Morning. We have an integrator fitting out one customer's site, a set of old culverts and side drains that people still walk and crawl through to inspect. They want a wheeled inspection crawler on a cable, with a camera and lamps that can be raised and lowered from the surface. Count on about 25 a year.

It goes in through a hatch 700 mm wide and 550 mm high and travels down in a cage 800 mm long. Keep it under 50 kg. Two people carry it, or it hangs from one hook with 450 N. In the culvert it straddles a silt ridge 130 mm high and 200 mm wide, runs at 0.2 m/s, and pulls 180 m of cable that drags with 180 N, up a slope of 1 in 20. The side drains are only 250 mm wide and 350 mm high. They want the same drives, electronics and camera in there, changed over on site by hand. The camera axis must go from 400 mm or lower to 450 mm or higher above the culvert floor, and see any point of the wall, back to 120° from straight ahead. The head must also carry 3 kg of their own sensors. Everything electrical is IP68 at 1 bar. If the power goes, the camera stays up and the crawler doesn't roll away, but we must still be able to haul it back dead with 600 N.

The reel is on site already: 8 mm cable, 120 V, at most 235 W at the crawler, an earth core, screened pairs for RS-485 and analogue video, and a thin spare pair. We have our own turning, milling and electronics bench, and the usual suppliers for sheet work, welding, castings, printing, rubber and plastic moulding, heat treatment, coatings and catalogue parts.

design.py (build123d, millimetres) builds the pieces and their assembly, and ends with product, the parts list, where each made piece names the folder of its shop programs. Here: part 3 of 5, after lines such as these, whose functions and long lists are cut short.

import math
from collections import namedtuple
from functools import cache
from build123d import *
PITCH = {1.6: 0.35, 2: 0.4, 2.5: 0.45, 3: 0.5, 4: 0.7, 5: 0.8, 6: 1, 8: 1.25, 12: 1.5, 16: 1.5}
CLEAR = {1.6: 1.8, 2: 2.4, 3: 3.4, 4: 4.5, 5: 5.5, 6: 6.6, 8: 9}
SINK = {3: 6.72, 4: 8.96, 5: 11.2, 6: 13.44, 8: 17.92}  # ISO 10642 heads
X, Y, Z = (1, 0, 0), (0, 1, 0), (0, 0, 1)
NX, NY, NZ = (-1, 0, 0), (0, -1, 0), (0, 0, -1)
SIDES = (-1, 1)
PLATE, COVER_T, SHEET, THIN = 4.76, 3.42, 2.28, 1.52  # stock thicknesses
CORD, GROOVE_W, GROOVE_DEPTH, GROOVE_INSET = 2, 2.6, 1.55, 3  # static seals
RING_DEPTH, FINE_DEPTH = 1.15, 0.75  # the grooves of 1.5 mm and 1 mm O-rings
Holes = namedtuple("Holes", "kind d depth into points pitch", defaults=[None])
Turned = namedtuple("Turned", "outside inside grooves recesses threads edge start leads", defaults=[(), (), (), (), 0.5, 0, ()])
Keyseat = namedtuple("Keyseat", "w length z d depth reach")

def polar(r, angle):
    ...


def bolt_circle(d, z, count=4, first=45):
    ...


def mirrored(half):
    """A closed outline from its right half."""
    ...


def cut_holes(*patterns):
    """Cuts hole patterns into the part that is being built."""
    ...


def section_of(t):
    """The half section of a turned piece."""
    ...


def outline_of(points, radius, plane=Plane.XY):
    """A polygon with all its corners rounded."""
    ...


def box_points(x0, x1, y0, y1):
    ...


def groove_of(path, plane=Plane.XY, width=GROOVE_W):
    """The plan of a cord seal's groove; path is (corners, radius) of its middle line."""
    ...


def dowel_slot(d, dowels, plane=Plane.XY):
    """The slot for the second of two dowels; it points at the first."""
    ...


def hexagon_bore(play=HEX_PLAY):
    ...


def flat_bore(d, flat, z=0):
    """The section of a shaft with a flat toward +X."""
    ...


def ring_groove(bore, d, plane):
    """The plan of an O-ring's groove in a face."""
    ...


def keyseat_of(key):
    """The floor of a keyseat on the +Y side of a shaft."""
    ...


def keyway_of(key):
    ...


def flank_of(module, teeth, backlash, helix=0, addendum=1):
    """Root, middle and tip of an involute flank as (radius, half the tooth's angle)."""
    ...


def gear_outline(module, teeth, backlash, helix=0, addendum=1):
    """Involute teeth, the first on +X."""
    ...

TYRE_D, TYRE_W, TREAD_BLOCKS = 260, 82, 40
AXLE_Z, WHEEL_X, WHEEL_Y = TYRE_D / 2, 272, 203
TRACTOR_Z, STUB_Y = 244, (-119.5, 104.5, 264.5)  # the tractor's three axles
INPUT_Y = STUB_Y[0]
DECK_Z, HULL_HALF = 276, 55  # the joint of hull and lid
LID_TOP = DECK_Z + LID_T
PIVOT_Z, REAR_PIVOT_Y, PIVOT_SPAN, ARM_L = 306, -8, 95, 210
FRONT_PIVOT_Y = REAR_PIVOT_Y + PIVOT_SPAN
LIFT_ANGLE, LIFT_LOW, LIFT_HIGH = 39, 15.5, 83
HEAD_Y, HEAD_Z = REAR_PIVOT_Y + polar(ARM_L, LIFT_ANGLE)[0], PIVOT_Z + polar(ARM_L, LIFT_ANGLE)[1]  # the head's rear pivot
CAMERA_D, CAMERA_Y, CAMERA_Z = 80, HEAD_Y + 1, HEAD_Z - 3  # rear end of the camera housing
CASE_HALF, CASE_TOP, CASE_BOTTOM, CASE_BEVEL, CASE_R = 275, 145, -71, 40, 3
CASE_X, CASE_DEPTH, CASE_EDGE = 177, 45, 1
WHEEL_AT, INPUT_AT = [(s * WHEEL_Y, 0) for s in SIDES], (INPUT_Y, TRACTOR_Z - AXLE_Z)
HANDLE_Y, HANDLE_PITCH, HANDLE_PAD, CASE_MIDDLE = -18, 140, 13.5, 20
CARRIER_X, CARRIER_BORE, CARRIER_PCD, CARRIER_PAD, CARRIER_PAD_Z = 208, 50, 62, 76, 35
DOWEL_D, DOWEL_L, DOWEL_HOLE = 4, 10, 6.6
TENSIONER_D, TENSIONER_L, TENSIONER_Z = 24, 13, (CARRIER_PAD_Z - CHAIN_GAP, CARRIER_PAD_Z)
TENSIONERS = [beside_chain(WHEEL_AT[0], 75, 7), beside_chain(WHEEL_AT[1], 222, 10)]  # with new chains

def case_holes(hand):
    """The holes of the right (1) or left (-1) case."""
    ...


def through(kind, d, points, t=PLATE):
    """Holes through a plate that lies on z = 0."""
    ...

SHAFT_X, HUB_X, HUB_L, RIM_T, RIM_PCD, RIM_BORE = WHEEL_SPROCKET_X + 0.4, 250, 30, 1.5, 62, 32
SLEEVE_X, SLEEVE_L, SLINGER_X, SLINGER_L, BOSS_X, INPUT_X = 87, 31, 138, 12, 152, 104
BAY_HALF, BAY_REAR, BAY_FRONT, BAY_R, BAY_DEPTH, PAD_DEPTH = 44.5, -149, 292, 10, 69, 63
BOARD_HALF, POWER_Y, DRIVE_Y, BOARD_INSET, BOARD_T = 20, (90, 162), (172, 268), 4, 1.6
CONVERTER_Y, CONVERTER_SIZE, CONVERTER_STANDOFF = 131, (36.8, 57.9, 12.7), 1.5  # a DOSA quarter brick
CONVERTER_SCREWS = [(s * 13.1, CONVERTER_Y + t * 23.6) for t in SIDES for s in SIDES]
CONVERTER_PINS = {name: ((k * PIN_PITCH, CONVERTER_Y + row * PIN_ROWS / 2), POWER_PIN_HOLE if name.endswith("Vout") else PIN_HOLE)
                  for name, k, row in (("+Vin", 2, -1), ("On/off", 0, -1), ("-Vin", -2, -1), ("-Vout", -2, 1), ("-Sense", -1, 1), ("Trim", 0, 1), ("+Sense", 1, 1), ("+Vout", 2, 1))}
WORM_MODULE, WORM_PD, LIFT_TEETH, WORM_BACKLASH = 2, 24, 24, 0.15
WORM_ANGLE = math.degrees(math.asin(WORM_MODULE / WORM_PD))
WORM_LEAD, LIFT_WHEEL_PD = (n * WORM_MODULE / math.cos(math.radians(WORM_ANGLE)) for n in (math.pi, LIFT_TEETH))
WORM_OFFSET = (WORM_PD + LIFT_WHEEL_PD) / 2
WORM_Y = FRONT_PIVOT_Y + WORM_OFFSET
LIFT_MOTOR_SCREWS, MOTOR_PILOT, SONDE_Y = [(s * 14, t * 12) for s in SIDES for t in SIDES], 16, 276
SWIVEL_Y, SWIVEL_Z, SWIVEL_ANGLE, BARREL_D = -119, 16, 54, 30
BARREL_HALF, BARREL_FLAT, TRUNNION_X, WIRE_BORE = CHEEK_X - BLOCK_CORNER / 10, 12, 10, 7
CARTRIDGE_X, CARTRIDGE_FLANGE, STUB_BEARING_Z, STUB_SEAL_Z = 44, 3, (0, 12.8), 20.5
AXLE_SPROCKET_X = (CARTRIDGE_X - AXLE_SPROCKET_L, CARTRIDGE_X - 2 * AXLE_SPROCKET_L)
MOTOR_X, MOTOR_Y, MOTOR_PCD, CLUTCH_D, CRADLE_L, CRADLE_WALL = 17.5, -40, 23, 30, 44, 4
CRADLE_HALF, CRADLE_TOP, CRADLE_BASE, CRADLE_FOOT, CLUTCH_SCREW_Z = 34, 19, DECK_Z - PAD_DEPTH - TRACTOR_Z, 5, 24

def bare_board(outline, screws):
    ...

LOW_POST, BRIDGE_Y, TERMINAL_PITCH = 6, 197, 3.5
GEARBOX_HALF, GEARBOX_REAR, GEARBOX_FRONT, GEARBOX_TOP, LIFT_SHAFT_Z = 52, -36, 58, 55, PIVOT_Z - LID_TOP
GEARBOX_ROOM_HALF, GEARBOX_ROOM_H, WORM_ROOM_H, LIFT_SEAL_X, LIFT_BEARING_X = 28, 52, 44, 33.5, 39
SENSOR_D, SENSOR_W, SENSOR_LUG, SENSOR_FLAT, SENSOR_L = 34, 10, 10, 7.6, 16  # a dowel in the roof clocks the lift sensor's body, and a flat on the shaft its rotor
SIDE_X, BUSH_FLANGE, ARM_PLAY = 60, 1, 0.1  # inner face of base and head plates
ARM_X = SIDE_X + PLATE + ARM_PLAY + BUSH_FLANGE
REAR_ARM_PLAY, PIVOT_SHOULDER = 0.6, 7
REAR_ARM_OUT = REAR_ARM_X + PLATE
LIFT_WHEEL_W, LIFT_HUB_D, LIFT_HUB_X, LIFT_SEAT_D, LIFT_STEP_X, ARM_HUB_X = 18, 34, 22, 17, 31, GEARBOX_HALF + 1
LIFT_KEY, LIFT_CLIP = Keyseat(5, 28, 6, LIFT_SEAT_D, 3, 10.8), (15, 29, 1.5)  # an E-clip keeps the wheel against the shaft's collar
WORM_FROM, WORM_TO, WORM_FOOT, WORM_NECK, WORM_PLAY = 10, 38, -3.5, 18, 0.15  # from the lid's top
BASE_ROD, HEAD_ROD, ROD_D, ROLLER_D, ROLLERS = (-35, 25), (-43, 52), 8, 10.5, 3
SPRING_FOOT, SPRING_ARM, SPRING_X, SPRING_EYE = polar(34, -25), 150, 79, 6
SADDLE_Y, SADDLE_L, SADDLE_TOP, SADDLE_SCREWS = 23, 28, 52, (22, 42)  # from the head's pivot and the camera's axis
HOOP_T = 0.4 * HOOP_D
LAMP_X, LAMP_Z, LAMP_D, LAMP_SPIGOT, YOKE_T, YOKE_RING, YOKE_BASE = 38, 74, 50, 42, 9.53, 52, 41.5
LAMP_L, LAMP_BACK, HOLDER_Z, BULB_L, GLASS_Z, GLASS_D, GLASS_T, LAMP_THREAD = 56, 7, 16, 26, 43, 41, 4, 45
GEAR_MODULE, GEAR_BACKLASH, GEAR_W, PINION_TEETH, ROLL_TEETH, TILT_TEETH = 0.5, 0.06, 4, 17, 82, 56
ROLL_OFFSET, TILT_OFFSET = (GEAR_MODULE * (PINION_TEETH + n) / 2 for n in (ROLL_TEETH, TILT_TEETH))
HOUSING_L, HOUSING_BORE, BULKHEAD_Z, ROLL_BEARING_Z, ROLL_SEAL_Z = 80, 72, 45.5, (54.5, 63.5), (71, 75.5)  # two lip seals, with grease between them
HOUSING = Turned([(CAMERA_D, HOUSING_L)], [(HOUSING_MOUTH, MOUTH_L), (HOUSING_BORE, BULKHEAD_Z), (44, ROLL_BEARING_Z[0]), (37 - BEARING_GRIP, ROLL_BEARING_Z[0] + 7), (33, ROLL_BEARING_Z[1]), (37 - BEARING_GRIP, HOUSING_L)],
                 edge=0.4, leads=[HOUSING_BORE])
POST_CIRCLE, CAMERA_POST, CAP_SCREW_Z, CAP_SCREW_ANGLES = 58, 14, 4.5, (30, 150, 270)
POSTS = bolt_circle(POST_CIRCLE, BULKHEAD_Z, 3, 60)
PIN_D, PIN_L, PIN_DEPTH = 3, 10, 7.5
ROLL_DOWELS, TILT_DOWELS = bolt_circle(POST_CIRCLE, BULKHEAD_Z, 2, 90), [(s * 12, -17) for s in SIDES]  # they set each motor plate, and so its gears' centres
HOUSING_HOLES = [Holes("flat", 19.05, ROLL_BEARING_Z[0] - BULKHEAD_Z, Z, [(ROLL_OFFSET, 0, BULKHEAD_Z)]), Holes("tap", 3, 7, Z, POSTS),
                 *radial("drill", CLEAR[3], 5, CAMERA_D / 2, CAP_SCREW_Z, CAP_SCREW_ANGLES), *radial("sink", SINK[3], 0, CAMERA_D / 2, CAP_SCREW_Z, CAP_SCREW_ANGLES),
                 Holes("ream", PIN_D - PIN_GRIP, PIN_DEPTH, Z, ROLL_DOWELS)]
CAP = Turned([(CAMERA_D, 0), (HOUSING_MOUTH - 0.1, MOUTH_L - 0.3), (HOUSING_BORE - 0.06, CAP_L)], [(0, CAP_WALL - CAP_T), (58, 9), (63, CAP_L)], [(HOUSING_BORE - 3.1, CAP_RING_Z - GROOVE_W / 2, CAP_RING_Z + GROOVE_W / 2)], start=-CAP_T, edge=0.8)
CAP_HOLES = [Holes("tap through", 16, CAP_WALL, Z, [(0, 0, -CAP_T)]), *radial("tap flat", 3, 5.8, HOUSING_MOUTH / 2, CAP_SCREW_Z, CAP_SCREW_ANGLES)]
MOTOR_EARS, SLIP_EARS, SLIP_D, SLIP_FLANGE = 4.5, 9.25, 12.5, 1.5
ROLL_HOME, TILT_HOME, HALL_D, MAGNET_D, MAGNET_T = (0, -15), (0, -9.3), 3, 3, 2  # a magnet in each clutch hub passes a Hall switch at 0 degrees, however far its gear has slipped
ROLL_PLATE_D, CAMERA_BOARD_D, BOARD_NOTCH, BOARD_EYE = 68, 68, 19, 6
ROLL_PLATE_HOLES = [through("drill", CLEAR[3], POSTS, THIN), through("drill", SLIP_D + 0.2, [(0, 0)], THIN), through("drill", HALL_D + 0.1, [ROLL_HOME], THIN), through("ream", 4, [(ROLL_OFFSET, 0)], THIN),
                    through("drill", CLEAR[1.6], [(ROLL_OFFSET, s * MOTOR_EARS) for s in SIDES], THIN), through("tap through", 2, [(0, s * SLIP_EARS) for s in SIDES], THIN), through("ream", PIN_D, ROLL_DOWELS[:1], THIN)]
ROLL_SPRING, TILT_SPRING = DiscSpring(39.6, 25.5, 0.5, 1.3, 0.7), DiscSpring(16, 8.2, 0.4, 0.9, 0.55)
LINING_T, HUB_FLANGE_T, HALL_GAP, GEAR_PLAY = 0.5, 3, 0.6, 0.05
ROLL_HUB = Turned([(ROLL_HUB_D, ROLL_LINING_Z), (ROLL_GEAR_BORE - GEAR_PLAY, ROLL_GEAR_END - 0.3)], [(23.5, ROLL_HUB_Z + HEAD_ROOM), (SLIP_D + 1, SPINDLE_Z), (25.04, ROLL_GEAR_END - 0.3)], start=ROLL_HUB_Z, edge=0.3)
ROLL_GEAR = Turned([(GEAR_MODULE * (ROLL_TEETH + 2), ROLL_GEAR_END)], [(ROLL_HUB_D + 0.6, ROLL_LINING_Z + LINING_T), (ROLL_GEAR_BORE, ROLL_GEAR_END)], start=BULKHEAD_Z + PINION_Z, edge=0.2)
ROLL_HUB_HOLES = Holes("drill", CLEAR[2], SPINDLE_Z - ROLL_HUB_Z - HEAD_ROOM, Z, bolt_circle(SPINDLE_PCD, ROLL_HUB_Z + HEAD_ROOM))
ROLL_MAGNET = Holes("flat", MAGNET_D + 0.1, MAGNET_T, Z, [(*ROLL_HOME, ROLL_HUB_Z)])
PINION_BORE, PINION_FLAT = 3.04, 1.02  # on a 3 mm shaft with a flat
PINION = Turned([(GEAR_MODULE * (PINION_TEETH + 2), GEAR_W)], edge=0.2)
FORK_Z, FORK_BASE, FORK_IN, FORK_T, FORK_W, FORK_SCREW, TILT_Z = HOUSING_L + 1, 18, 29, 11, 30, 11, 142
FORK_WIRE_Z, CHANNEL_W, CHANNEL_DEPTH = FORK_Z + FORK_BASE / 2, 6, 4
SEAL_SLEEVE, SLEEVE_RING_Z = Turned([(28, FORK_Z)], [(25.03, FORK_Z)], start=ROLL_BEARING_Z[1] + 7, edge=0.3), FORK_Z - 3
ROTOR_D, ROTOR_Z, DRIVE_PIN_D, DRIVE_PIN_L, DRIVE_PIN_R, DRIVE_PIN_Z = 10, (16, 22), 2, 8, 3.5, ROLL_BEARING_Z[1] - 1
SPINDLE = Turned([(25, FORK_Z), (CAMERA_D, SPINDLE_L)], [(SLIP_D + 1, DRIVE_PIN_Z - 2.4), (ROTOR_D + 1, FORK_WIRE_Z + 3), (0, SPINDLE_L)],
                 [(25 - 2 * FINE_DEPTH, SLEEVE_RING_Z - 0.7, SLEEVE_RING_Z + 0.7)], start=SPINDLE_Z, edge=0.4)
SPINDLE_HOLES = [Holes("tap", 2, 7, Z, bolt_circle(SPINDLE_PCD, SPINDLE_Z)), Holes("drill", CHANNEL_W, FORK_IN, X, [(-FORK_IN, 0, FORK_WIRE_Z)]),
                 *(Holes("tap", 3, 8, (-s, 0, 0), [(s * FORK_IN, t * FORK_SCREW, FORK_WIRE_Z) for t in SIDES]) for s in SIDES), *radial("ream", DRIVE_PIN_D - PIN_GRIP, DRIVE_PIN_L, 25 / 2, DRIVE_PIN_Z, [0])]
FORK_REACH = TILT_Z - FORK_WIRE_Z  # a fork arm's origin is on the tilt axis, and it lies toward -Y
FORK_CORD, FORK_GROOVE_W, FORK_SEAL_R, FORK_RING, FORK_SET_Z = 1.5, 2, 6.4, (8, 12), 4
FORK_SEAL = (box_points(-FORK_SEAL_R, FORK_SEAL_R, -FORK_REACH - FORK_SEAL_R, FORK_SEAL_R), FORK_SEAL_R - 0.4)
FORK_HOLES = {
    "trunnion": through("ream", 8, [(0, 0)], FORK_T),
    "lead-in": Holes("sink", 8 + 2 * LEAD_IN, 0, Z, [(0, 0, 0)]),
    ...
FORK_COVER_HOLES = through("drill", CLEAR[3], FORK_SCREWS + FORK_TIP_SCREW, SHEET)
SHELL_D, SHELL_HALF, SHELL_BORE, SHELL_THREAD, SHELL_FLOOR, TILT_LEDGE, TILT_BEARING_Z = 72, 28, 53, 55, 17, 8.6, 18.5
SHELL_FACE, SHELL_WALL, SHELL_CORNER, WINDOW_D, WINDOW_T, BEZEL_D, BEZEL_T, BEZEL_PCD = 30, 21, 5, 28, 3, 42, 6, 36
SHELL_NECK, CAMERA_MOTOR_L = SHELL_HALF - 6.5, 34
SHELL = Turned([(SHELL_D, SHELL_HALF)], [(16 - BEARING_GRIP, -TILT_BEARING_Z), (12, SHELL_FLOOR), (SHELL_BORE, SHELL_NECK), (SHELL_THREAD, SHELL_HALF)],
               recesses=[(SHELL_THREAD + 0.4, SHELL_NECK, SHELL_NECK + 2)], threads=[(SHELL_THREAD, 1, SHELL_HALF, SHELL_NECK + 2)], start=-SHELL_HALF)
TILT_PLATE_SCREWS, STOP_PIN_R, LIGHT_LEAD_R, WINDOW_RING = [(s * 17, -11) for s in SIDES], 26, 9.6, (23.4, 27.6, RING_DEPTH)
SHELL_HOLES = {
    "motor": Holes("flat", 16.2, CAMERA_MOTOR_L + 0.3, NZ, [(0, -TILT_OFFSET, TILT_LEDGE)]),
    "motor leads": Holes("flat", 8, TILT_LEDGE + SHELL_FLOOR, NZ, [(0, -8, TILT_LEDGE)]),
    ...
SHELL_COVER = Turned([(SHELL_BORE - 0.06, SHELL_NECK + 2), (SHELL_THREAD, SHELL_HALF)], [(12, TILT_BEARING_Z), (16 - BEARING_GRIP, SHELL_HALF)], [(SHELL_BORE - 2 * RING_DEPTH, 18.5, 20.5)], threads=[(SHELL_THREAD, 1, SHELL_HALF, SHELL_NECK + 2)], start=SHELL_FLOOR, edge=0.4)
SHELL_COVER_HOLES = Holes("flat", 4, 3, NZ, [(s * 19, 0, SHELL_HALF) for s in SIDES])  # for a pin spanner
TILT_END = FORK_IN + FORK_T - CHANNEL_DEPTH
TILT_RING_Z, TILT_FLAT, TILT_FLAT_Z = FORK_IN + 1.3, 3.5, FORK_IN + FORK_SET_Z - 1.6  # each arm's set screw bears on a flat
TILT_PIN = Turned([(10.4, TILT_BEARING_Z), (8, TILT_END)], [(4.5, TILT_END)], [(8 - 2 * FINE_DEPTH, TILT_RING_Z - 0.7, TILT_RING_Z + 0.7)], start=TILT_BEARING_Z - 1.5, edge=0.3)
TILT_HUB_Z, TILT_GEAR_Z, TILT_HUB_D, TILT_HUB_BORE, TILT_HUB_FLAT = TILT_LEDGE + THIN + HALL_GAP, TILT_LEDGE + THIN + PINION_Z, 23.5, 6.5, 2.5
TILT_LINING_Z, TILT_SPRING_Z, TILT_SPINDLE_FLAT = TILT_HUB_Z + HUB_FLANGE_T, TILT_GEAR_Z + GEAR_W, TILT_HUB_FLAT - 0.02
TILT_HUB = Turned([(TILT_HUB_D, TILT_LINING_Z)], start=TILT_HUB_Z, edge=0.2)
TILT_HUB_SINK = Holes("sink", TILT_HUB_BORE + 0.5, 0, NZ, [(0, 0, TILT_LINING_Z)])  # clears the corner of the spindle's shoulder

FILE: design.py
TILT_GEAR = Turned([(GEAR_MODULE * (TILT_TEETH + 2), TILT_SPRING_Z)], [(TILT_HUB_D + 0.5, TILT_LINING_Z + LINING_T), (8, TILT_SPRING_Z - TILT_SPRING.fitted), (TILT_SPRING.d + 1, TILT_SPRING_Z)], start=TILT_GEAR_Z, edge=0.2)
TILT_SPINDLE = Turned([(TILT_HUB_BORE - 0.04, TILT_LINING_Z), (8 - GEAR_PLAY, TILT_SPRING_Z), *TILT_PIN.outside], start=TILT_HUB_Z + 0.2, edge=0.2)
TILT_SPINDLE_HOLE = Holes("tap", 3, 6.5, Z, [(0, 0, TILT_SPINDLE.start)])
TILT_MAGNET = ROLL_MAGNET._replace(points=[(*TILT_HOME, TILT_HUB_Z)])
TILT_PLATE = [(-16, -19), (-6, -25.5), (6, -25.5), (16, -19), (22, -11), (20, -6.5), (-20, -6.5), (-22, -11)]
TILT_PLATE_HOLES = [through("drill", CLEAR[3], TILT_PLATE_SCREWS, THIN), through("drill", HALL_D + 0.1, [TILT_HOME], THIN), through("ream", 4, [(0, -TILT_OFFSET)], THIN),
                    through("drill", CLEAR[1.6], [(s * MOTOR_EARS, -TILT_OFFSET) for s in SIDES], THIN), through("ream", PIN_D, TILT_DOWELS[:1], THIN)]
WINDOW_BEZEL = Turned([(BEZEL_D, BEZEL_T)], [(WINDOW_D + 0.3, WINDOW_T), (23, BEZEL_T)], edge=0.3)
WINDOW_BEZEL_HOLES = [Holes("drill", CLEAR[2], BEZEL_T, NZ, bolt_circle(BEZEL_PCD, BEZEL_T)), Holes("flat", 4.2, 2.2, NZ, bolt_circle(BEZEL_PCD, BEZEL_T))]


def make_camera_housing():
    with BuildPart() as housing:
        revolve(section_of(HOUSING), Axis.Z)
        cut_holes(*HOUSING_HOLES)
    return housing.part


def make_camera_cap():
    with BuildPart() as cap:
        revolve(section_of(CAP), Axis.Z)
        cut_holes(*CAP_HOLES)
    return cap.part


def roll_plate_outline():
    with BuildSketch() as outline:
        Circle(ROLL_PLATE_D / 2)
    return outline.sketch


def make_roll_plate():
    with BuildPart() as plate:
        extrude(roll_plate_outline(), THIN)
        cut_holes(*ROLL_PLATE_HOLES)
        extrude(dowel_slot(PIN_D, ROLL_DOWELS), THIN, dir=Z, mode=Mode.SUBTRACT)
    return plate.part


def camera_board_outline():
    with BuildSketch() as outline:
        Circle(CAMERA_BOARD_D / 2)
        with Locations((-ROLL_OFFSET - 10, 0)):
            SlotCenterToCenter(20, BOARD_NOTCH, mode=Mode.SUBTRACT)
        Circle(BOARD_EYE / 2, mode=Mode.SUBTRACT)
    return outline.sketch


CAMERA_BOARD_SCREWS = [(-x, y) for x, y, _ in POSTS]  # its parts face the rear
CAMERA_PLUGS = {"socket": (0, -11), "roll motor": (-21, 15), "roll sensors": (-8, 18), "slip ring": (17, 0)}


def make_camera_board():
    return bare_board(camera_board_outline(), CAMERA_BOARD_SCREWS)


def toothed(t, teeth):
    """A turned blank with spur teeth on its first step."""
    with BuildPart() as gear:
        revolve(section_of(t), Axis.Z)
        with BuildSketch(Plane.XY.offset(t.start)):
            Circle(t.outside[0][0])
            add(gear_outline(GEAR_MODULE, teeth, GEAR_BACKLASH), mode=Mode.SUBTRACT)
        extrude(amount=t.outside[0][1] - t.start, dir=Z, mode=Mode.SUBTRACT)
    return gear.part


def make_roll_gear():
    return toothed(ROLL_GEAR, ROLL_TEETH)


def make_roll_hub():
    with BuildPart() as hub:
        revolve(section_of(ROLL_HUB), Axis.Z)
        cut_holes(ROLL_HUB_HOLES, ROLL_MAGNET)
    return hub.part


def make_seal_sleeve():
    with BuildPart() as sleeve:
        revolve(section_of(SEAL_SLEEVE), Axis.Z)
    return sleeve.part


def make_camera_pinion():
    with BuildPart() as pinion:
        add(toothed(PINION, PINION_TEETH))
        extrude(flat_bore(PINION_BORE, PINION_FLAT), GEAR_W, dir=Z, mode=Mode.SUBTRACT)
    return pinion.part


def tilt_flat_waste():
    return outline_of(box_points(TILT_FLAT, 2 * TILT_FLAT, -TILT_FLAT, TILT_FLAT), 0, Plane.XY.offset(TILT_FLAT_Z))


def make_tilt_gear():
    return toothed(TILT_GEAR, TILT_TEETH)


def make_tilt_hub():
    with BuildPart() as hub:
        revolve(section_of(TILT_HUB), Axis.Z)
        extrude(flat_bore(TILT_HUB_BORE, TILT_HUB_FLAT, TILT_HUB_Z), HUB_FLANGE_T, dir=Z, mode=Mode.SUBTRACT)
        cut_holes(TILT_MAGNET, TILT_HUB_SINK)
    return hub.part


def make_tilt_spindle():
    with BuildPart() as spindle:
        revolve(section_of(TILT_SPINDLE), Axis.Z)
        extrude(tilt_flat_waste(), TILT_END - TILT_FLAT_Z, dir=Z, mode=Mode.SUBTRACT)
        with Locations((TILT_SPINDLE_FLAT, 0, TILT_HUB_Z)):
            Box(TILT_HUB_BORE, TILT_HUB_BORE, HUB_FLANGE_T, align=(Align.MIN, Align.CENTER, Align.MIN), mode=Mode.SUBTRACT)
        cut_holes(TILT_SPINDLE_HOLE)
    return spindle.part


def make_roll_spindle():
    with BuildPart() as spindle:
        revolve(section_of(SPINDLE), Axis.Z)
        with Locations([(s * (FORK_IN + CAMERA_D / 2), 0, FORK_WIRE_Z) for s in SIDES]):
            Box(CAMERA_D, CAMERA_D, FORK_BASE, mode=Mode.SUBTRACT)
        cut_holes(*SPINDLE_HOLES)
    return spindle.part


def fork_outline():
    with BuildSketch() as outline:
        Polygon(*box_points(-FORK_W / 2, FORK_W / 2, FORK_Z - TILT_Z, 0), align=None)
        fillet(outline.vertices().group_by(Axis.Y)[0], 2)
        Circle(FORK_W / 2)
    return outline.sketch


def channel_outline():
    with BuildSketch(Plane.XY.offset(FORK_T)) as outline:
        with Locations((0, -FORK_REACH / 2)):
            SlotCenterToCenter(FORK_REACH, CHANNEL_W + 3, rotation=90)
    return outline.sketch


def fork_groove():
    return groove_of(FORK_SEAL, Plane.XY.offset(FORK_T), FORK_GROOVE_W)


def fork_ring_groove():
    return ring_groove(*FORK_RING, Plane((0, -FORK_REACH, 0)))


def make_fork_arm():
    with BuildPart() as arm:
        extrude(fork_outline(), FORK_T, dir=Z)
        extrude(channel_outline(), CHANNEL_DEPTH, dir=NZ, mode=Mode.SUBTRACT)
        extrude(fork_groove(), RING_DEPTH, dir=NZ, mode=Mode.SUBTRACT)
        extrude(fork_ring_groove(), RING_DEPTH, dir=Z, mode=Mode.SUBTRACT)
        cut_holes(*FORK_HOLES.values())
    return arm.part


def make_fork_cover():
    with BuildPart() as cover:
        extrude(fork_outline(), SHEET, dir=Z)
        cut_holes(FORK_COVER_HOLES)
    return cover.part


def shell_room(deep):
    """The shell's pocket down to the motor plate's ledges, or down to the floor."""
    with BuildSketch() as room:
        Circle(SHELL_BORE / 2 - 0.1)
        Polygon(*box_points(-SHELL_D, SHELL_D, SHELL_WALL, SHELL_D), align=None, mode=Mode.SUBTRACT)
        if deep:
            Polygon(*box_points(-SHELL_D, SHELL_D, -SHELL_D, -6.5), align=None, mode=Mode.SUBTRACT)
        fillet([v for v in room.vertices() if abs(v.Y) > 1], SHELL_CORNER + 1.5)
    return room.sketch


def window_groove():
    return ring_groove(*WINDOW_RING[:2], Plane.XZ.offset(-SHELL_FACE))


def make_camera_shell():
    with BuildPart() as shell:
        revolve(section_of(SHELL), Axis.Z)
        for deep, floor in ((False, TILT_LEDGE), (True, -SHELL_FLOOR)):
            extrude(Pos(0, 0, floor) * shell_room(deep), SHELL_FLOOR - floor, dir=Z, mode=Mode.SUBTRACT)
        cut_holes(*SHELL_HOLES.values())
        extrude(window_groove(), WINDOW_RING[2], dir=NY, mode=Mode.SUBTRACT)
    return shell.part


def make_shell_cover():
    with BuildPart() as cover:
        revolve(section_of(SHELL_COVER), Axis.Z)
        cut_holes(SHELL_COVER_HOLES)
    return cover.part


def make_tilt_trunnion():
    with BuildPart() as trunnion:
        revolve(section_of(TILT_PIN), Axis.Z)
        extrude(tilt_flat_waste(), TILT_END - TILT_FLAT_Z, dir=Z, mode=Mode.SUBTRACT)
    return trunnion.part


def tilt_plate_outline():
    return outline_of(TILT_PLATE, 2)


def make_tilt_plate():
    with BuildPart() as plate:
        extrude(tilt_plate_outline(), THIN, dir=Z)
        cut_holes(*TILT_PLATE_HOLES)
        extrude(dowel_slot(PIN_D, TILT_DOWELS), THIN, dir=Z, mode=Mode.SUBTRACT)
    return plate.part


def make_window_bezel():
    with BuildPart() as bezel:
        revolve(section_of(WINDOW_BEZEL), Axis.Z)
        cut_holes(*WINDOW_BEZEL_HOLES)
    return bezel.part


# ---------------------------------------------------------------- bought parts
CAP_HEAD = {1.6: (3, 1.5), 2: (3.8, 1.5), 3: (5.5, 2.5), 4: (7, 3), 5: (8.5, 4), 6: (10, 5), 8: (13, 6)}  # ISO 4762: head and key
BUTTON_HEAD = {3: (5.7, 1.65, 2), 4: (7.6, 2.2, 2.5), 5: (9.5, 2.75, 3)}  # ISO 7380
SMALL_KEY = {3: 2, 4: 2.5, 5: 3, 6: 4, 8: 5}
UP = (Align.CENTER, Align.CENTER, Align.MIN)


def lathed(points):
    """A round part from its (r, z) outline."""
    with BuildPart() as part:
        revolve(outline_of(points, 0, Plane.XZ), Axis.Z)
    return part.part


def rings(outside, inside=(), start=0, edge=0.3):
    with BuildPart() as part:
        revolve(section_of(Turned(outside, inside, start=start, edge=edge)), Axis.Z)
    return part.part


def socketed(points, key, top, depth):
    with BuildPart() as screw:
        add(lathed(points))
        with BuildSketch(Plane.XY.offset(top)):
            RegularPolygon(key / 2, 6, major_radius=False)
        extrude(amount=-depth, mode=Mode.SUBTRACT)
    return screw.part


def shank(m, length):
    return [(0, -length), (0.39 * m, -length), (m / 2, 0.11 * m - length)]


def cap_screw(m, length):
    head, key = CAP_HEAD[m]
    return socketed([*shank(m, length), (m / 2, 0), (head / 2, 0), (head / 2, 0.9 * m), (0.45 * head, m), (0, m)], key, m, 0.55 * m)


def sunk_screw(m, length):
    return socketed([*shank(m, length), (m / 2, (m - SINK[m]) / 2), (SINK[m] / 2, 0), (0, 0)], SMALL_KEY[m], 0, 0.42 * m)


def button_screw(m, length):
    head, high, key = BUTTON_HEAD[m]
    return socketed([*shank(m, length), (m / 2, 0), (head / 2, 0), (head / 2, 0.15 * high), (0.43 * head, 0.5 * high), (0.24 * head, high), (0, high)], key, high, 0.7 * high)


def set_screw(m, length):
    return socketed([*shank(m, length), (m / 2, 0), (0, 0)], m / 2, 0, m / 2)


BUSH_L = 5.5


def shoulder_screw(shoulder=PIVOT_SHOULDER, thread=13):
    return socketed([*shank(6, thread), (3, 0), (3.99, 0), (3.99, shoulder), (6.5, shoulder), (6.5, shoulder + 4.5), (6, shoulder + 5), (0, shoulder + 5)], 4, shoulder + 5, 3)


def dowel():
    return rings([(DOWEL_D, DOWEL_L)], edge=0.4)


def fluted(part, d, *bands):
    """The grip of a plug's nut."""
    with BuildPart() as nut:
        add(part)
        for z0, z1 in bands:
            with Locations((0, 0, z0)):
                with PolarLocations(d / 2 + 0.4, 14):
                    Cylinder(1.3, z1 - z0, align=UP, mode=Mode.SUBTRACT)
    return nut.part


def with_hexagon(part, af, z0, z1, bore=0):
    with BuildPart() as whole:
        add(part)
        with BuildSketch(Plane.XY.offset(z0)):
            RegularPolygon(af / 2, 6, major_radius=False)
            if bore:
                Circle(bore / 2, mode=Mode.SUBTRACT)
        extrude(amount=z1 - z0)
    return whole.part


def hex_bolt(m, length, af, high):
    return with_hexagon(lathed([*shank(m, length), (m / 2, 0), (0, 0)]), af, 0, high)


def lock_nut(m, af, high, top):
    return with_hexagon(lathed([(m / 2, high), (0.47 * af, high), (0.4 * af, top), (m / 2, top)]), af, 0, high, m)


def washer(bore, d, t):
    return rings([(d, t)], [(bore, t)], edge=0)


def disc_spring(spring, into=0.2):
    """Its inner edge seats on z = 0, and its rim presses downward."""
    high = spring.fitted + into
    return lathed([(spring.bore / 2, 0), (spring.bore / 2, -spring.t), (spring.d / 2, -high), (spring.d / 2, spring.t - high)])


def post(length, stud=5):
    with BuildPart() as part:
        add(with_hexagon(lathed([*shank(3, stud), (1.5, 0), (0, 0)]), 5.5, 0, length))
        cut_holes(Holes("drill", 3, 5.2, NZ, [(0, 0, length)]))
    return part.part


def bearing(bore, d, w):
    """Inner and outer ring; the seals lie 0.3 under the faces."""
    split, rim = bore / 2 + 0.16 * (d - bore), d / 2 - 0.16 * (d - bore)
    inner = lathed([(bore / 2, 0.2), (bore / 2 + 0.2, 0), (split, 0), (split, w), (bore / 2 + 0.2, w), (bore / 2, w - 0.2)])
    half = [(split + 0.05, 0.3), (rim, 0.3), (rim, 0), (d / 2 - 0.2, 0), (d / 2, 0.2)]
    return inner, lathed([*half, *((r, w - z) for r, z in reversed(half))])


def lip_seal(shaft, d, w):
    r, wall = shaft / 2, min(1.2, (d - shaft) / 6)
    return lathed([(r + 0.4, 0), (d / 2 - 0.2, 0), (d / 2, 0.2), (d / 2, w), (d / 2 - wall, w), (d / 2 - wall, wall), (r + wall, wall), (r + wall, w - 0.5), (r + 0.4, w - 0.5), (r - 0.15, 0.65 * w), (r + 0.4, 0.4 * w)])


def o_ring(bore, cord):
    with BuildPart() as ring:
        Torus((bore + cord) / 2, cord / 2)
    return ring.part


def cord_seal(path, cord=CORD):
    line = outline_of(*path).face().outer_wire()
    with BuildPart() as seal:
        with BuildSketch(Plane(line @ 0, z_dir=line % 0)):
            Circle(cord / 2)
        sweep(path=line)
    return seal.part


WIRE_D, FORK_PLUG = 1.2, (5, 12, 2.5)  # the twelve leads through the fork lie in three bundles; the slip ring's half of their plug passes the spindle's holes


def block_of(size, corner=0):
    with BuildPart() as part:
        extrude(outline_of(box_points(-size[0] / 2, size[0] / 2, -size[1] / 2, size[1] / 2), corner), size[2], dir=Z)
    return part.part


def converter():
    *plan, high = CONVERTER_SIZE
    with BuildPart() as brick:
        with Locations((0, CONVERTER_Y)):
            add(block_of((*plan, high - CONVERTER_STANDOFF), 2))
        with Locations(CONVERTER_SCREWS):
            Cylinder(3, high, align=UP)
        for p, d in CONVERTER_PINS.values():
            with Locations(p):
                Cylinder(d / 2 - 0.2, high + BOARD_T + 1.5, align=UP)
        cut_holes(through("drill", 3.3, CONVERTER_SCREWS, high))
    return brick.part


SONDE_SIZE, SONDE_STUD = (22, 40, 20), 13


def sonde():
    with BuildPart() as part:
        add(block_of(SONDE_SIZE, 3))
        add(lathed([*shank(8, SONDE_STUD), (4, 0), (0, 0)]))
    return part.part


def e_clip(groove, d, t):
    with BuildPart() as clip:
        with BuildSketch():
            Circle(d / 2)
            Circle(groove / 2, mode=Mode.SUBTRACT)
            Polygon((0, 0), (-0.68 * d, -d), (0.68 * d, -d), align=None, mode=Mode.SUBTRACT)
        extrude(amount=t, dir=Z)
    return clip.part


def parallel_key(key):
    with BuildPart() as part:
        extrude(keyseat_of(key._replace(z=0, w=key.w - 0.02, length=key.length - 0.1)), key.w)
    return part.part


def gland():
    body = lathed([(3.5, -8), (6, -8), (6, 5.5), (8.3, 5.5), (8.3, 16), (7.9, 17.5), (6, 22), (3.5, 22)])
    return with_hexagon(body, 15, 0, 3.5, 7)

def roller_chain(chain, wheels):
    """An endless riveted chain, counter-clockwise round wheels of (centre, radius, teeth); a roller has no teeth."""
    leaves = []
    for (a, ra, _), (b, rb, _) in zip(wheels, wheels[1:] + wheels[:1]):
        line = Vector(b) - Vector(a)
        leaves.append(math.degrees(math.atan2(line.Y, line.X) - math.acos((ra - rb) / line.length)))
    wraps = [(first, (last - first) % 360) for first, last in zip(leaves[-1:] + leaves[:-1], leaves)]

    def loop(grow):
        arcs = [CenterArc(centre, r + grow, *wrap).edge() for (centre, r, _), wrap in zip(wheels, wraps)]
        return [edge for arc, following in zip(arcs, arcs[1:] + arcs[:1]) for edge in (arc, Line(arc @ 1, following @ 0).edge())]

    edges = loop(0)
    starts = [sum(edge.length for edge in edges[:k]) for k in range(len(edges) + 1)]
    seats = [start + r * math.radians(k * 360 / n - first) for start, (_, r, n), (first, wrap) in zip(starts[::2], wheels, wraps) if n for k in range(math.ceil(first * n / 360), math.floor((first + wrap) * n / 360) + 1)]
    places = [(a + (b - a) * k / links) % starts[-1] for a, b in zip(seats, seats[1:] + [seats[0] + starts[-1]]) for links in [round((b - a) / chain.pitch)] for k in range(links)]
    rollers = [edge @ ((s - start) / edge.length) for s in places for edge, start, end in zip(edges, starts, starts[1:]) if start <= s < end]
    plates = Face(Wire(loop(chain.plate_h / 2)), [Wire(loop(-chain.plate_h / 2))])
    with BuildPart() as part:
        extrude(plates, chain.pin_l / 2, both=True)
        extrude(plates, chain.inner / 2, both=True, mode=Mode.SUBTRACT)
        with Locations(rollers):
            Cylinder(chain.roller / 2, chain.inner)
    return part.part


def worm_wheel():
    twist = math.degrees(LIFT_WHEEL_W * math.tan(math.radians(WORM_ANGLE)) / (LIFT_WHEEL_PD / 2))
    teeth = Pos(0, 0, -LIFT_WHEEL_W / 2) * Rot(0, 0, -twist / 2) * gear_outline(WORM_MODULE, LIFT_TEETH, 2 * WORM_BACKLASH, WORM_ANGLE, 1.4).face()
    with BuildPart() as wheel:
        add(Solid.extrude_linear_with_rotation(teeth, (0, 0, -LIFT_WHEEL_W / 2), (0, 0, LIFT_WHEEL_W), twist))
        Torus(WORM_OFFSET, WORM_PD / 2 - WORM_MODULE, mode=Mode.SUBTRACT)
        Cylinder(LIFT_HUB_D / 2, LIFT_HUB_X, align=UP)
        Cylinder(LIFT_SEAT_D / 2 + 0.01, 2 * LIFT_HUB_X, mode=Mode.SUBTRACT)
        for s in SIDES:
            extrude(Rot(0, 0, s * 90) * keyway_of(LIFT_KEY), LIFT_HUB_X, both=True, mode=Mode.SUBTRACT)
    return wheel.part


BEVEL_MODULE, BEVEL_TEETH, BEVEL_FACE, BEVEL_HUB_END, PINION_SCREW_Z = 1.5, (15, 30), 7, 32, 28
PINION_KEY = Keyseat(2, 12, MOTOR_Y - INPUT_Y - 25, 8, 1.2, 5)  # opposite the set screw


def bevel_gear(teeth, mate, front, back, first):
    """A straight bevel gear, its cones' apex at the origin; front and back are the body's outline before and behind the teeth."""
    cone = math.atan2(teeth, mate)
    length, virtual = BEVEL_MODULE * math.hypot(teeth, mate) / 2, teeth / math.cos(cone)
    along, up = Vector(math.sin(cone), 0, math.cos(cone)), Vector(math.cos(cone), 0, -math.sin(cone))
    flank = [polar(r, a) for r, a in flank_of(BEVEL_MODULE, virtual, 0.25)]
    flank = [(u - BEVEL_MODULE * virtual / 2, w) for u, w in [(flank[0][0] - 0.3, flank[0][1]), *flank[-2:]]]
    heel = [along * length + up * u + Vector(0, s * w, 0) for s in SIDES for u, w in flank[::s]]
    toe, root = 1 - BEVEL_FACE / length, along * length - up * (1.25 * BEVEL_MODULE)
    tooth = Solid.make_loft([Wire.make_polygon([p * k for p in heel]) for k in (toe + 0.004, 0.996)], ruled=True)
    with BuildPart() as gear:
        add(lathed([*front, (root.X * toe, root.Z * toe), (root.X, root.Z), *back]))
        with PolarLocations(0, teeth, first):
            add(tooth)
    return gear.part


def crown_bevel():
    front, back = AXLE_SPROCKET_X[1] - MOTOR_X, AXLE_SPROCKET_X[0] - MOTOR_X
    with BuildPart() as gear:
        add(bevel_gear(BEVEL_TEETH[1], BEVEL_TEETH[0], [(0, front), (10, front), (10, 8.5), (14.5, 8.5)], [(20.5, 15), (12, 15), (12, back), (0, back)], 90 + 180 / BEVEL_TEETH[1]))
        extrude(hexagon_bore(), back, mode=Mode.SUBTRACT)
    return gear.part


def bevel_pinion():
    with BuildPart() as gear:
        add(bevel_gear(*BEVEL_TEETH, [(4, 16.6)], [(8.5, 24), (8.5, BEVEL_HUB_END), (4, BEVEL_HUB_END)], 0))
        cut_holes(Holes("drill", 4, 8.5, NY, [(0, 8.5, PINION_SCREW_Z)]))
        extrude(Rot(0, 0, 180) * keyway_of(PINION_KEY), BEVEL_HUB_END, dir=Z, mode=Mode.SUBTRACT)
    return gear.part


def tapped(holes):
    """The threads of a bought part."""
    return [{"male": False, "d": holes.d, "pitch": holes.pitch or PITCH[holes.d], "from": list(p), "to": list(Vector(p) + Vector(holes.into) * holes.depth)} for p in holes.points]


def male(d, pitch, z0, z1):
    return {"male": True, "d": d, "pitch": pitch, "from": [0, 0, z0], "to": [0, 0, z1]}


DRIVE_MOTOR_HOLES = Holes("drill", 3, 6, NZ, bolt_circle(MOTOR_PCD, 0))
CAMERA_MOTOR_HOLES = Holes("drill", 1.6, 2.2, NZ, [(0, s * MOTOR_EARS, 0) for s in SIDES])
DRIVE_MOTOR_L, LIFT_MOTOR_L, LIFT_MOTOR_SIZE, LIFT_MOTOR_REAR = 119, 130, (40, 58, 34.5), 20


def gearmotor(steps, length, shaft, holes):
    """The case: encoder, motor, gearhead and pilot, from the rear to z = 0."""
    with BuildPart() as case:
        add(rings(steps, [(0, -6), (shaft + 0.1, steps[-1][1])], -length))
        cut_holes(holes)
    return case.part


def flatted(part, r, z0):
    with BuildPart() as shaft:
        add(part)
        with Locations((r, 0, z0)):
            Box(10, 20, 50, align=(Align.MIN, Align.CENTER, Align.MIN), mode=Mode.SUBTRACT)
    return shaft.part


def output_shaft(d, length, flat):
    return flatted(rings([(d, length)], start=-5.9, edge=0.2), d / 2 - flat, 2.5)


CLUTCH_Z, CLUTCH_END = CRADLE_WALL + 4, MOTOR_Y - INPUT_Y - 18


def clutch_rotor():
    with BuildPart() as rotor:
        add(flatted(rings([(19.9, CRADLE_L - 0.1), (8, CLUTCH_END)], start=CLUTCH_Z), 3.5, CRADLE_L + 3))
        add(output_shaft(8, 18.5, 0.5), mode=Mode.SUBTRACT)
        extrude(Rot(0, 0, 90) * keyseat_of(PINION_KEY), PINION_KEY.w, dir=NX, mode=Mode.SUBTRACT)
    return rotor.part


LIFT_MOTOR_HOLES = Holes("drill", CLEAR[4], LIFT_MOTOR_SIZE[2], Z, [(*p, -LIFT_MOTOR_SIZE[2]) for p in LIFT_MOTOR_SCREWS])


def lift_gearmotor():
    """The gear case hangs under z = 0, round its output on the Z axis; motor and encoder lie along +Y."""
    _, length, high = LIFT_MOTOR_SIZE
    with BuildPart() as case:
        with Locations((0, length / 2 - LIFT_MOTOR_REAR, -high)):
            add(block_of(LIFT_MOTOR_SIZE, 5))
        with Locations(Plane((0, -LIFT_MOTOR_REAR, -high / 2), z_dir=Y)):
            add(rings([(31, LIFT_MOTOR_L - 12), (28, LIFT_MOTOR_L)], start=length - 1))
        Cylinder(MOTOR_PILOT / 2 - 0.02, 1.5, align=UP)
        cut_holes(LIFT_MOTOR_HOLES, Holes("drill", 8.1, 7.5, NZ, [(0, 0, 1.5)]))
    return case.part


def camera_gearmotor():
    """Gearhead, motor and encoder, 10 by 12, from z = 0 to the rear."""
    with BuildPart() as case:
        with Locations((0, 0, -CAMERA_MOTOR_L)):
            add(block_of((10, 12, CAMERA_MOTOR_L), 1))
        Cylinder(1.98, 0.7, align=UP)
        cut_holes(CAMERA_MOTOR_HOLES, Holes("drill", 3.1, 6.7, NZ, [(0, 0, 0.7)]))
    return case.part


SENSOR_HOLE = Holes("drill", 3, 12.5 - SENSOR_FLAT, NX, [(12.5, 0, SENSOR_L - 3)])


def sensor_body():
    """Its forked lug lies toward -X."""
    lug = WORM_ROOM_H - LIFT_SHAFT_Z - 0.3
    with BuildPart() as body:
        with BuildSketch():
            Rectangle(lug, SENSOR_LUG, align=(Align.MAX, Align.CENTER))
            Rectangle(lug, DOWEL_D + 0.04, align=(Align.MAX, Align.CENTER), mode=Mode.SUBTRACT)
            Circle(SENSOR_D / 2)
            Circle(22.1 / 2, mode=Mode.SUBTRACT)
        extrude(amount=SENSOR_W)
    return body.part


def sensor_rotor():
    with BuildPart() as rotor:
        add(rings([(22, SENSOR_W + 0.2), (25, SENSOR_L)], start=0.5))
        extrude(flat_bore(LIFT_SEAT_D + 0.04, SENSOR_FLAT + 0.02), SENSOR_L, dir=Z, mode=Mode.SUBTRACT)
        cut_holes(SENSOR_HOLE)
    return rotor.part


def slip_ring_stator():
    with BuildPart() as stator:
        add(rings([(24, 0), (SLIP_D, 15.4)], [(0, 11), (5.1, 15.4)], -SLIP_FLANGE))
        cut_holes(Holes("drill", CLEAR[2], SLIP_FLANGE, NZ, [(0, s * SLIP_EARS, 0) for s in SIDES]))
    return stator.part


def slip_ring_rotor():
    """The mouth of its drive slot is flared, to find the pin."""
    (z0, z1), half = ROTOR_Z, DRIVE_PIN_D / 2 + 0.15
    with BuildPart() as rotor:
        add(rings([(5, z0), (ROTOR_D, z1)], start=11.1))
        extrude(outline_of(mirrored([(half, z0), (half, z1 - 2), (half + 1.2, z1)]), 0, Plane.YZ.offset(DRIVE_PIN_R - 0.5)), ROTOR_D, dir=X, mode=Mode.SUBTRACT)
    return rotor.part


RIM_SEAT, RIM_HALF, RIM_LIP = 50.8, 26, 62  # a 4 inch rim
VALVE_Z = 12


def split_rim():
    with BuildPart() as rim:
        with BuildSketch(Plane.XZ):
            with BuildLine():
                Polyline((RIM_BORE / 2, 0), (44, 0), (RIM_SEAT, 6), (RIM_SEAT, RIM_HALF - 1), (53, RIM_HALF + 2), (RIM_LIP - 2, RIM_HALF + 4), (RIM_LIP, RIM_HALF + 7),
                         (RIM_LIP - 1.2, RIM_HALF + 8), (RIM_LIP - 3, RIM_HALF + 5.3), (52, RIM_HALF + 3.3), (RIM_SEAT - RIM_T, RIM_HALF - 0.5), (RIM_SEAT - RIM_T, 6.7), (43.4, RIM_T), (RIM_BORE / 2, RIM_T), close=True)
            make_face()
        revolve(axis=Axis.Z)
        mirror(about=Plane.XY)
        cut_holes(Holes("drill", CLEAR[6], 2 * RIM_T, NZ, bolt_circle(RIM_PCD, RIM_T)), Holes("drill", 8, 10, X, [(44, 0, VALVE_Z)]))
    return rim.part


def tyre():
    r, half, air = TYRE_D / 2, TYRE_W / 2, 88
    with BuildPart() as part:
        with BuildSketch(Plane.XZ):
            with BuildLine():
                for s in SIDES:
                    bead = Polyline((RIM_SEAT, 18 * s), (RIM_SEAT, (RIM_HALF - 1) * s), (53, (RIM_HALF + 2) * s), (RIM_LIP - 2, (RIM_HALF + 4) * s), (RIM_LIP + 2, (RIM_HALF + 7) * s))
                    ThreePointArc(bead @ 1, (72, 37.5 * s), (80, 39.5 * s))
                    Polyline((80, 39.5 * s), (81, (half - 0.3) * s), (83, half * s), (84, 40 * s))
                    ThreePointArc((84, 40 * s), (92, 40.3 * s), (101, 39.3 * s))
                    Polyline((101, 39.3 * s), (102, half * s), (105, 40.5 * s), (106, 38.5 * s))
                    ThreePointArc((106, 38.5 * s), (115, 35.5 * s), (r - 7, 31 * s))
                ThreePointArc((r - 7, 31), (r, 0), (r - 7, -31))
                Line((RIM_SEAT, 18), (RIM_SEAT, -18))
            make_face()
            with Locations((air, 0)):
                Ellipse(35, 33, mode=Mode.SUBTRACT)
            with Locations((RIM_SEAT, 0)):
                Rectangle(24, 36, mode=Mode.SUBTRACT)
            with Locations([(r, s * 7) for s in SIDES], [(r - 1.5, s * 17) for s in SIDES]):
                Rectangle(7, 2.5, mode=Mode.SUBTRACT)
        revolve(axis=Axis.Z)
        notch = outline_of([(r + 2, 17.4), (r - 5.6, 17.4), (r - 9, 27), (r - 21, 36.5), (r - 21, 44), (r + 2, 44)], 0, Plane.XZ.offset(-2.5))
        sipe = outline_of(box_points(r - 3, r + 2, -6.6, 16.6), 0, Plane.XZ.offset(-1.2))
        for face, width, turn in ((notch, 5, 0.3), (sipe, 2.4, 0.55)):
            cutter = Solid.extrude(face.face(), (0, -width, 0))
            add([Rot(0, 0, (k + turn + flip / 360) * 360 / TREAD_BLOCKS) * Rot(flip, 0, 0) * cutter for k in range(TREAD_BLOCKS) for flip in (0, 180)], mode=Mode.SUBTRACT)
    return part.part


def inner_tube():
    with BuildPart() as tube:
        with BuildSketch(Plane.XZ):
            with Locations((88, 0)):
                Ellipse(34.9, 32.9)
                Ellipse(33.6, 31.6, mode=Mode.SUBTRACT)
        revolve(axis=Axis.Z)
        with Locations((42, 0, VALVE_Z)):
            Cylinder(3.5, 15.5, rotation=(0, 90, 0), align=UP)
            Cylinder(3.6, 18, align=UP)
            Sphere(3.8)
    return tube.part


HANDLE_HALF, HANDLE_W, HANDLE_H, HANDLE_SEAT = 84, 32, 52, 12


def handle():
    with BuildPart() as part:
        with BuildSketch(Plane.YZ):
            Polygon(*mirrored([(HANDLE_HALF, 0), (HANDLE_HALF - 2, HANDLE_SEAT + 6), (HANDLE_HALF - 13, HANDLE_H)]), align=None)
            with Locations((0, HANDLE_H - 15)):
                RectangleRounded(2 * HANDLE_HALF - 56, 2 * HANDLE_H, 16, align=(Align.CENTER, Align.MAX), mode=Mode.SUBTRACT)
        extrude(amount=HANDLE_W / 2, both=True)
        with BuildSketch(Plane.XZ) as across:
            Polygon(*mirrored([(HANDLE_W / 2, 0), (HANDLE_W / 2 - 4, HANDLE_H)]), align=None)
            fillet(across.vertices().group_by(Axis.Y)[-1], 5)
        extrude(amount=HANDLE_HALF, both=True, mode=Mode.INTERSECT)
        with BuildSketch(Plane.XY.offset(HANDLE_SEAT)):
            with Locations([(0, s * (HANDLE_PITCH / 2 + 12)) for s in SIDES]):
                SlotCenterToCenter(24, 15, rotation=90)
        extrude(amount=HANDLE_H, mode=Mode.SUBTRACT)
        cut_holes(Holes("drill", CLEAR[6], HANDLE_SEAT, Z, [(0, s * HANDLE_PITCH / 2, 0) for s in SIDES]))
    return part.part


def star_knob(d, stud):
    """stud: the z of its tip, then its (diameter, up to z) steps from there, to z = 0."""
    with BuildPart() as knob:
        add(rings([*stud[1:], (d / 2, 10), (d, 24)], start=stud[0], edge=0.8))
        with Locations((0, 0, 10)):
            with PolarLocations(0.56 * d, 6):
                Cylinder(0.16 * d, 14, align=UP, mode=Mode.SUBTRACT)
    return knob.part


def eye_screw():
    with BuildPart() as eye:
        add(lathed([*shank(6, 10), (3, 0), (6.5, 0), (6.5, 2), (3.5, 4.6), (0, 4.6)]))
        with Locations((0, 0, 11)):
            Torus(7, 2.4, rotation=(0, 90, 0))
    return eye.part


SPRING_TOP = polar(SPRING_ARM, LIFT_ANGLE)
SPRING_BODY, SPRING_ROD = 98, 88
SPRING_ANGLE = math.degrees(math.atan2(SPRING_TOP[1] - SPRING_FOOT[1], SPRING_TOP[0] - SPRING_FOOT[0]))


def spring_half(steps, inside=()):
    """A gas spring's cylinder or rod along Z, with its eye across X at the origin."""
    with BuildPart() as half:
        Cylinder(6, SPRING_EYE, rotation=(0, 90, 0))
        add(rings(steps, inside, 4))
        cut_holes(Holes("drill", 6.05, SPRING_EYE, X, [(-SPRING_EYE / 2, 0, 0)]))
    return half.part


SPLITTER_SIZE, SPLITTER_HOLE = (30, 20, 14), Holes("drill", 5, 9, Z, [(0, 0, 0)])
SPLITTER_TOP_HOLE = Holes("drill", 4, 7.2, NY, [(-8, SPLITTER_SIZE[1] / 2, SPLITTER_SIZE[2] / 2)])


def splitter():
    with BuildPart() as part:
        Box(*SPLITTER_SIZE, align=UP)
        fillet(part.edges().filter_by(Axis.Z), 3)
        cut_holes(SPLITTER_HOLE, SPLITTER_TOP_HOLE)
    return part.part


def bulb():
    with BuildPart() as part:
        add(lathed([(0, 0), (5, 0), (6, 7), (13, 14), (17.5, BULB_L - 2), (17.5, BULB_L), (16, BULB_L), (12, 15), (3, 9), (3, 17), (0, 19)]))
        with Locations([(s * 2, 0, -6) for s in SIDES]):
            Cylinder(0.5, 6, align=UP)
    return part.part


def bulb_holder():
    with BuildPart() as part:
        add(rings([(19.9, HOLDER_Z - LAMP_BACK)], [(13, 2), (0, HOLDER_Z - LAMP_BACK)]))
        cut_holes(Holes("drill", 1, 6.5, NZ, [(s * 2, 0, HOLDER_Z - LAMP_BACK) for s in SIDES]))
    return part.part


def light_ring():
    with BuildPart() as ring:
        add(washer(12, 21, 1.4))
        with Locations((0, 0, 1.4)):
            with PolarLocations(8.2, 10):
                Box(3, 3, 1, align=UP)
    return ring.part


# ---------------------------------------------------------------- places
def outward(s, x, y, z):
    """Z points away from the middle plane, on the left (-1) or right (1)."""
    return Pos(s * x, y, z) * Rot(0, s * 90, 0)


def inward(s, x, y, z):
    return Pos(s * x, y, z) * Rot(0, -s * 90, 0)


def upright(s, x, y, z, t=PLATE):
    """A flat piece that stands lengthwise, its inner face at x."""
    return Plane((x if s > 0 else -x - t, y, z), x_dir=Y, z_dir=X).location


def rearward(x, y, z):
    return Plane((x, y, z), x_dir=X, z_dir=NY).location


def forward(x, y, z):
    return Pos(x, y, z) * Rot(-90, 0, 0)


def up(z):
    return Pos(0, 0, z)


def over(z):
    """Turned over, at z."""
    return Pos(0, 0, z) * Rot(0, 180, 0)


def heads(holes, places, lift=0):
    """Where the screws of a hole pattern sit, in each of the pieces at places."""
    patterns = [holes] if isinstance(holes, Holes) else holes
    return [place * Plane(Vector(p) - Vector(h.into) * lift, z_dir=-Vector(h.into)).location for place in places for h in patterns for p in h.points]


def sunk_in(holes, place):
    """The floors of a pattern's holes."""
    return heads(holes, [place], -holes.depth)


if __name__ == "__main__":
    WHEELS = [(s, y) for s in SIDES for y, _ in WHEEL_AT]
    AXLES = [(s, y) for s in SIDES for y in STUB_Y]
    IDLE_AXLES = [(s, y) for s, y in AXLES if y != INPUT_Y]
    at_wheels = lambda x, way=outward: [way(s, x, y, AXLE_Z) for s, y in WHEELS]
    at_axles = lambda x, axles=AXLES, way=outward: [way(s, x, y, TRACTOR_Z) for s, y in axles]
    at_inputs = lambda x, way=outward: at_axles(x, [(s, INPUT_Y) for s in SIDES], way)
    at_lift = lambda x, way=outward: [way(s, x, FRONT_PIVOT_Y, PIVOT_Z) for s in SIDES]

    cases = [Plane((s * CASE_X, 0, AXLE_Z), x_dir=(0, s, 0), z_dir=(s, 0, 0)).location for s in SIDES]
    in_cases = lambda name, lift=0: [p for s, place in zip(SIDES, cases) for p in heads(case_holes(s)[name], [place], lift)]
    carriers, hubs, bosses, cartridges = at_wheels(CARRIER_X), at_wheels(HUB_X), at_inputs(BOSS_X), at_axles(CARTRIDGE_X)
    bars = [upright(s, CASE_X + z - PLATE, u, AXLE_Z + v) * Rot(0, 0, angle) for s in SIDES for z, ((u, v), angle) in zip(TENSIONER_Z, TENSIONERS)]
    tensioners = [inward(s, CASE_X + z - PLATE, u, AXLE_Z + v) for s in SIDES for z, ((u, v), _) in zip(TENSIONER_Z, TENSIONERS)]
    bar_screws = [in_cases(f"tensioner {k}", PLATE)[2 * h + i] for h in (0, 1) for k in (0, 1) for i in (0, 1)]
    handles = [Pos(s * (CASE_X + CASE_MIDDLE), HANDLE_Y, AXLE_Z + CASE_TOP) for s in SIDES]
    deck, block, gearbox = up(DECK_Z), up(LID_TOP), Pos(0, FRONT_PIVOT_Y, LID_TOP)
    cradle, motors = rearward(0, MOTOR_Y, TRACTOR_Z), [rearward(s * MOTOR_X, MOTOR_Y, TRACTOR_Z) for s in SIDES]
    pinions = [forward(s * MOTOR_X, INPUT_Y, TRACTOR_Z) * Rot(0, 0, 90 - s * 90) for s in SIDES]
    rotors = [place * Rot(0, 0, -s * 90) for s, place in zip(SIDES, motors)]
    PAD_Z = DECK_Z - PAD_DEPTH
    POWER_Z, DRIVE_Z, CONTROL_Z = PAD_Z + CONVERTER_SIZE[2], PAD_Z + LOW_POST, TRACTOR_Z + CRADLE_TOP + LOW_POST
    barrel = Pos(0, SWIVEL_Y, LID_TOP + SWIVEL_Z) * Rot(180 - SWIVEL_ANGLE, 0, 0) * Rot(0, 90, 0)
    tether_plug, TETHER_PLUG_L = barrel * Pos(0, BARREL_FLAT, 0) * Rot(-90, 0, 0), 140
    trunnions = [outward(s, TRUNNION_X, SWIVEL_Y, LID_TOP + SWIVEL_Z) * Rot(0, 0, 90 + s * 90) for s in SIDES]
    LIFT_WHEEL_TURN = LIFT_ANGLE - 60  # the shaft's hexagon lies in the arms'
    WORM_TURN = 270 - 360 * ((LIFT_SHAFT_Z - WORM_FROM) / WORM_LEAD + LIFT_WHEEL_TURN * LIFT_TEETH / 360) % 360  # its groove faces a tooth
    worm, lift_motor = Pos(0, WORM_Y, LID_TOP) * Rot(0, 0, WORM_TURN), Pos(0, WORM_Y, DECK_Z)
    lift_shaft = outward(1, 0, FRONT_PIVOT_Y, PIVOT_Z)
    lift_wheel = lift_shaft * Rot(0, 0, LIFT_WHEEL_TURN)
    lift_sensor = lift_wheel * up(-GEARBOX_ROOM_HALF)
    front_arms = [Plane((s * ARM_X, FRONT_PIVOT_Y, PIVOT_Z), x_dir=(0, *polar(1, LIFT_ANGLE)), z_dir=(s, 0, 0)).location for s in SIDES]
    on_base = lambda s, x, p, way=outward: way(s, x, REAR_PIVOT_Y + p[0], PIVOT_Z + p[1])
    on_head = lambda s, x, p, way=outward: way(s, x, HEAD_Y + p[0], HEAD_Z + p[1])
    pivots = lambda x, way=outward: [on(s, x, p, way) for s in SIDES for on, p in ((on_base, (0, 0)), (on_head, (0, 0)), (on_head, (PIVOT_SPAN, 0)))]
    pivot_bushes = [place * up(play) for place, play in zip(pivots(SIDE_X + PLATE), (REAR_ARM_PLAY, REAR_ARM_PLAY, ARM_PLAY) * 2)]
    rods = [on_base(1, 0, BASE_ROD), on_head(1, 0, HEAD_ROD)]
    spring_pins = [[on_base(s, x, p) for s in SIDES] for x, p in ((SIDE_X + PLATE, SPRING_FOOT), (REAR_ARM_OUT + HOOP_T, SPRING_TOP))]
    spring_end = lambda s, p, turn: Pos(s * (SPRING_X + 0.1 + SPRING_EYE / 2), REAR_PIVOT_Y + p[0], PIVOT_Z + p[1]) * Rot(SPRING_ANGLE + turn, 0, 0)
    SADDLE_FRONT = HEAD_Y + SADDLE_Y + SADDLE_L
    saddle, yoke, eye = (rearward(0, y, CAMERA_Z) for y in (SADDLE_FRONT, SADDLE_FRONT + YOKE_T, SADDLE_FRONT))
    lamps = [forward(s * LAMP_X, SADDLE_FRONT, CAMERA_Z + LAMP_Z) for s in SIDES]
    camera = forward(0, CAMERA_Y, CAMERA_Z)
    roll_motor, slip_ring = camera * Pos(ROLL_OFFSET, 0, BULKHEAD_Z - THIN), camera * up(BULKHEAD_Z - THIN)
    camera_board = camera * over(BULKHEAD_Z - THIN - CAMERA_POST)
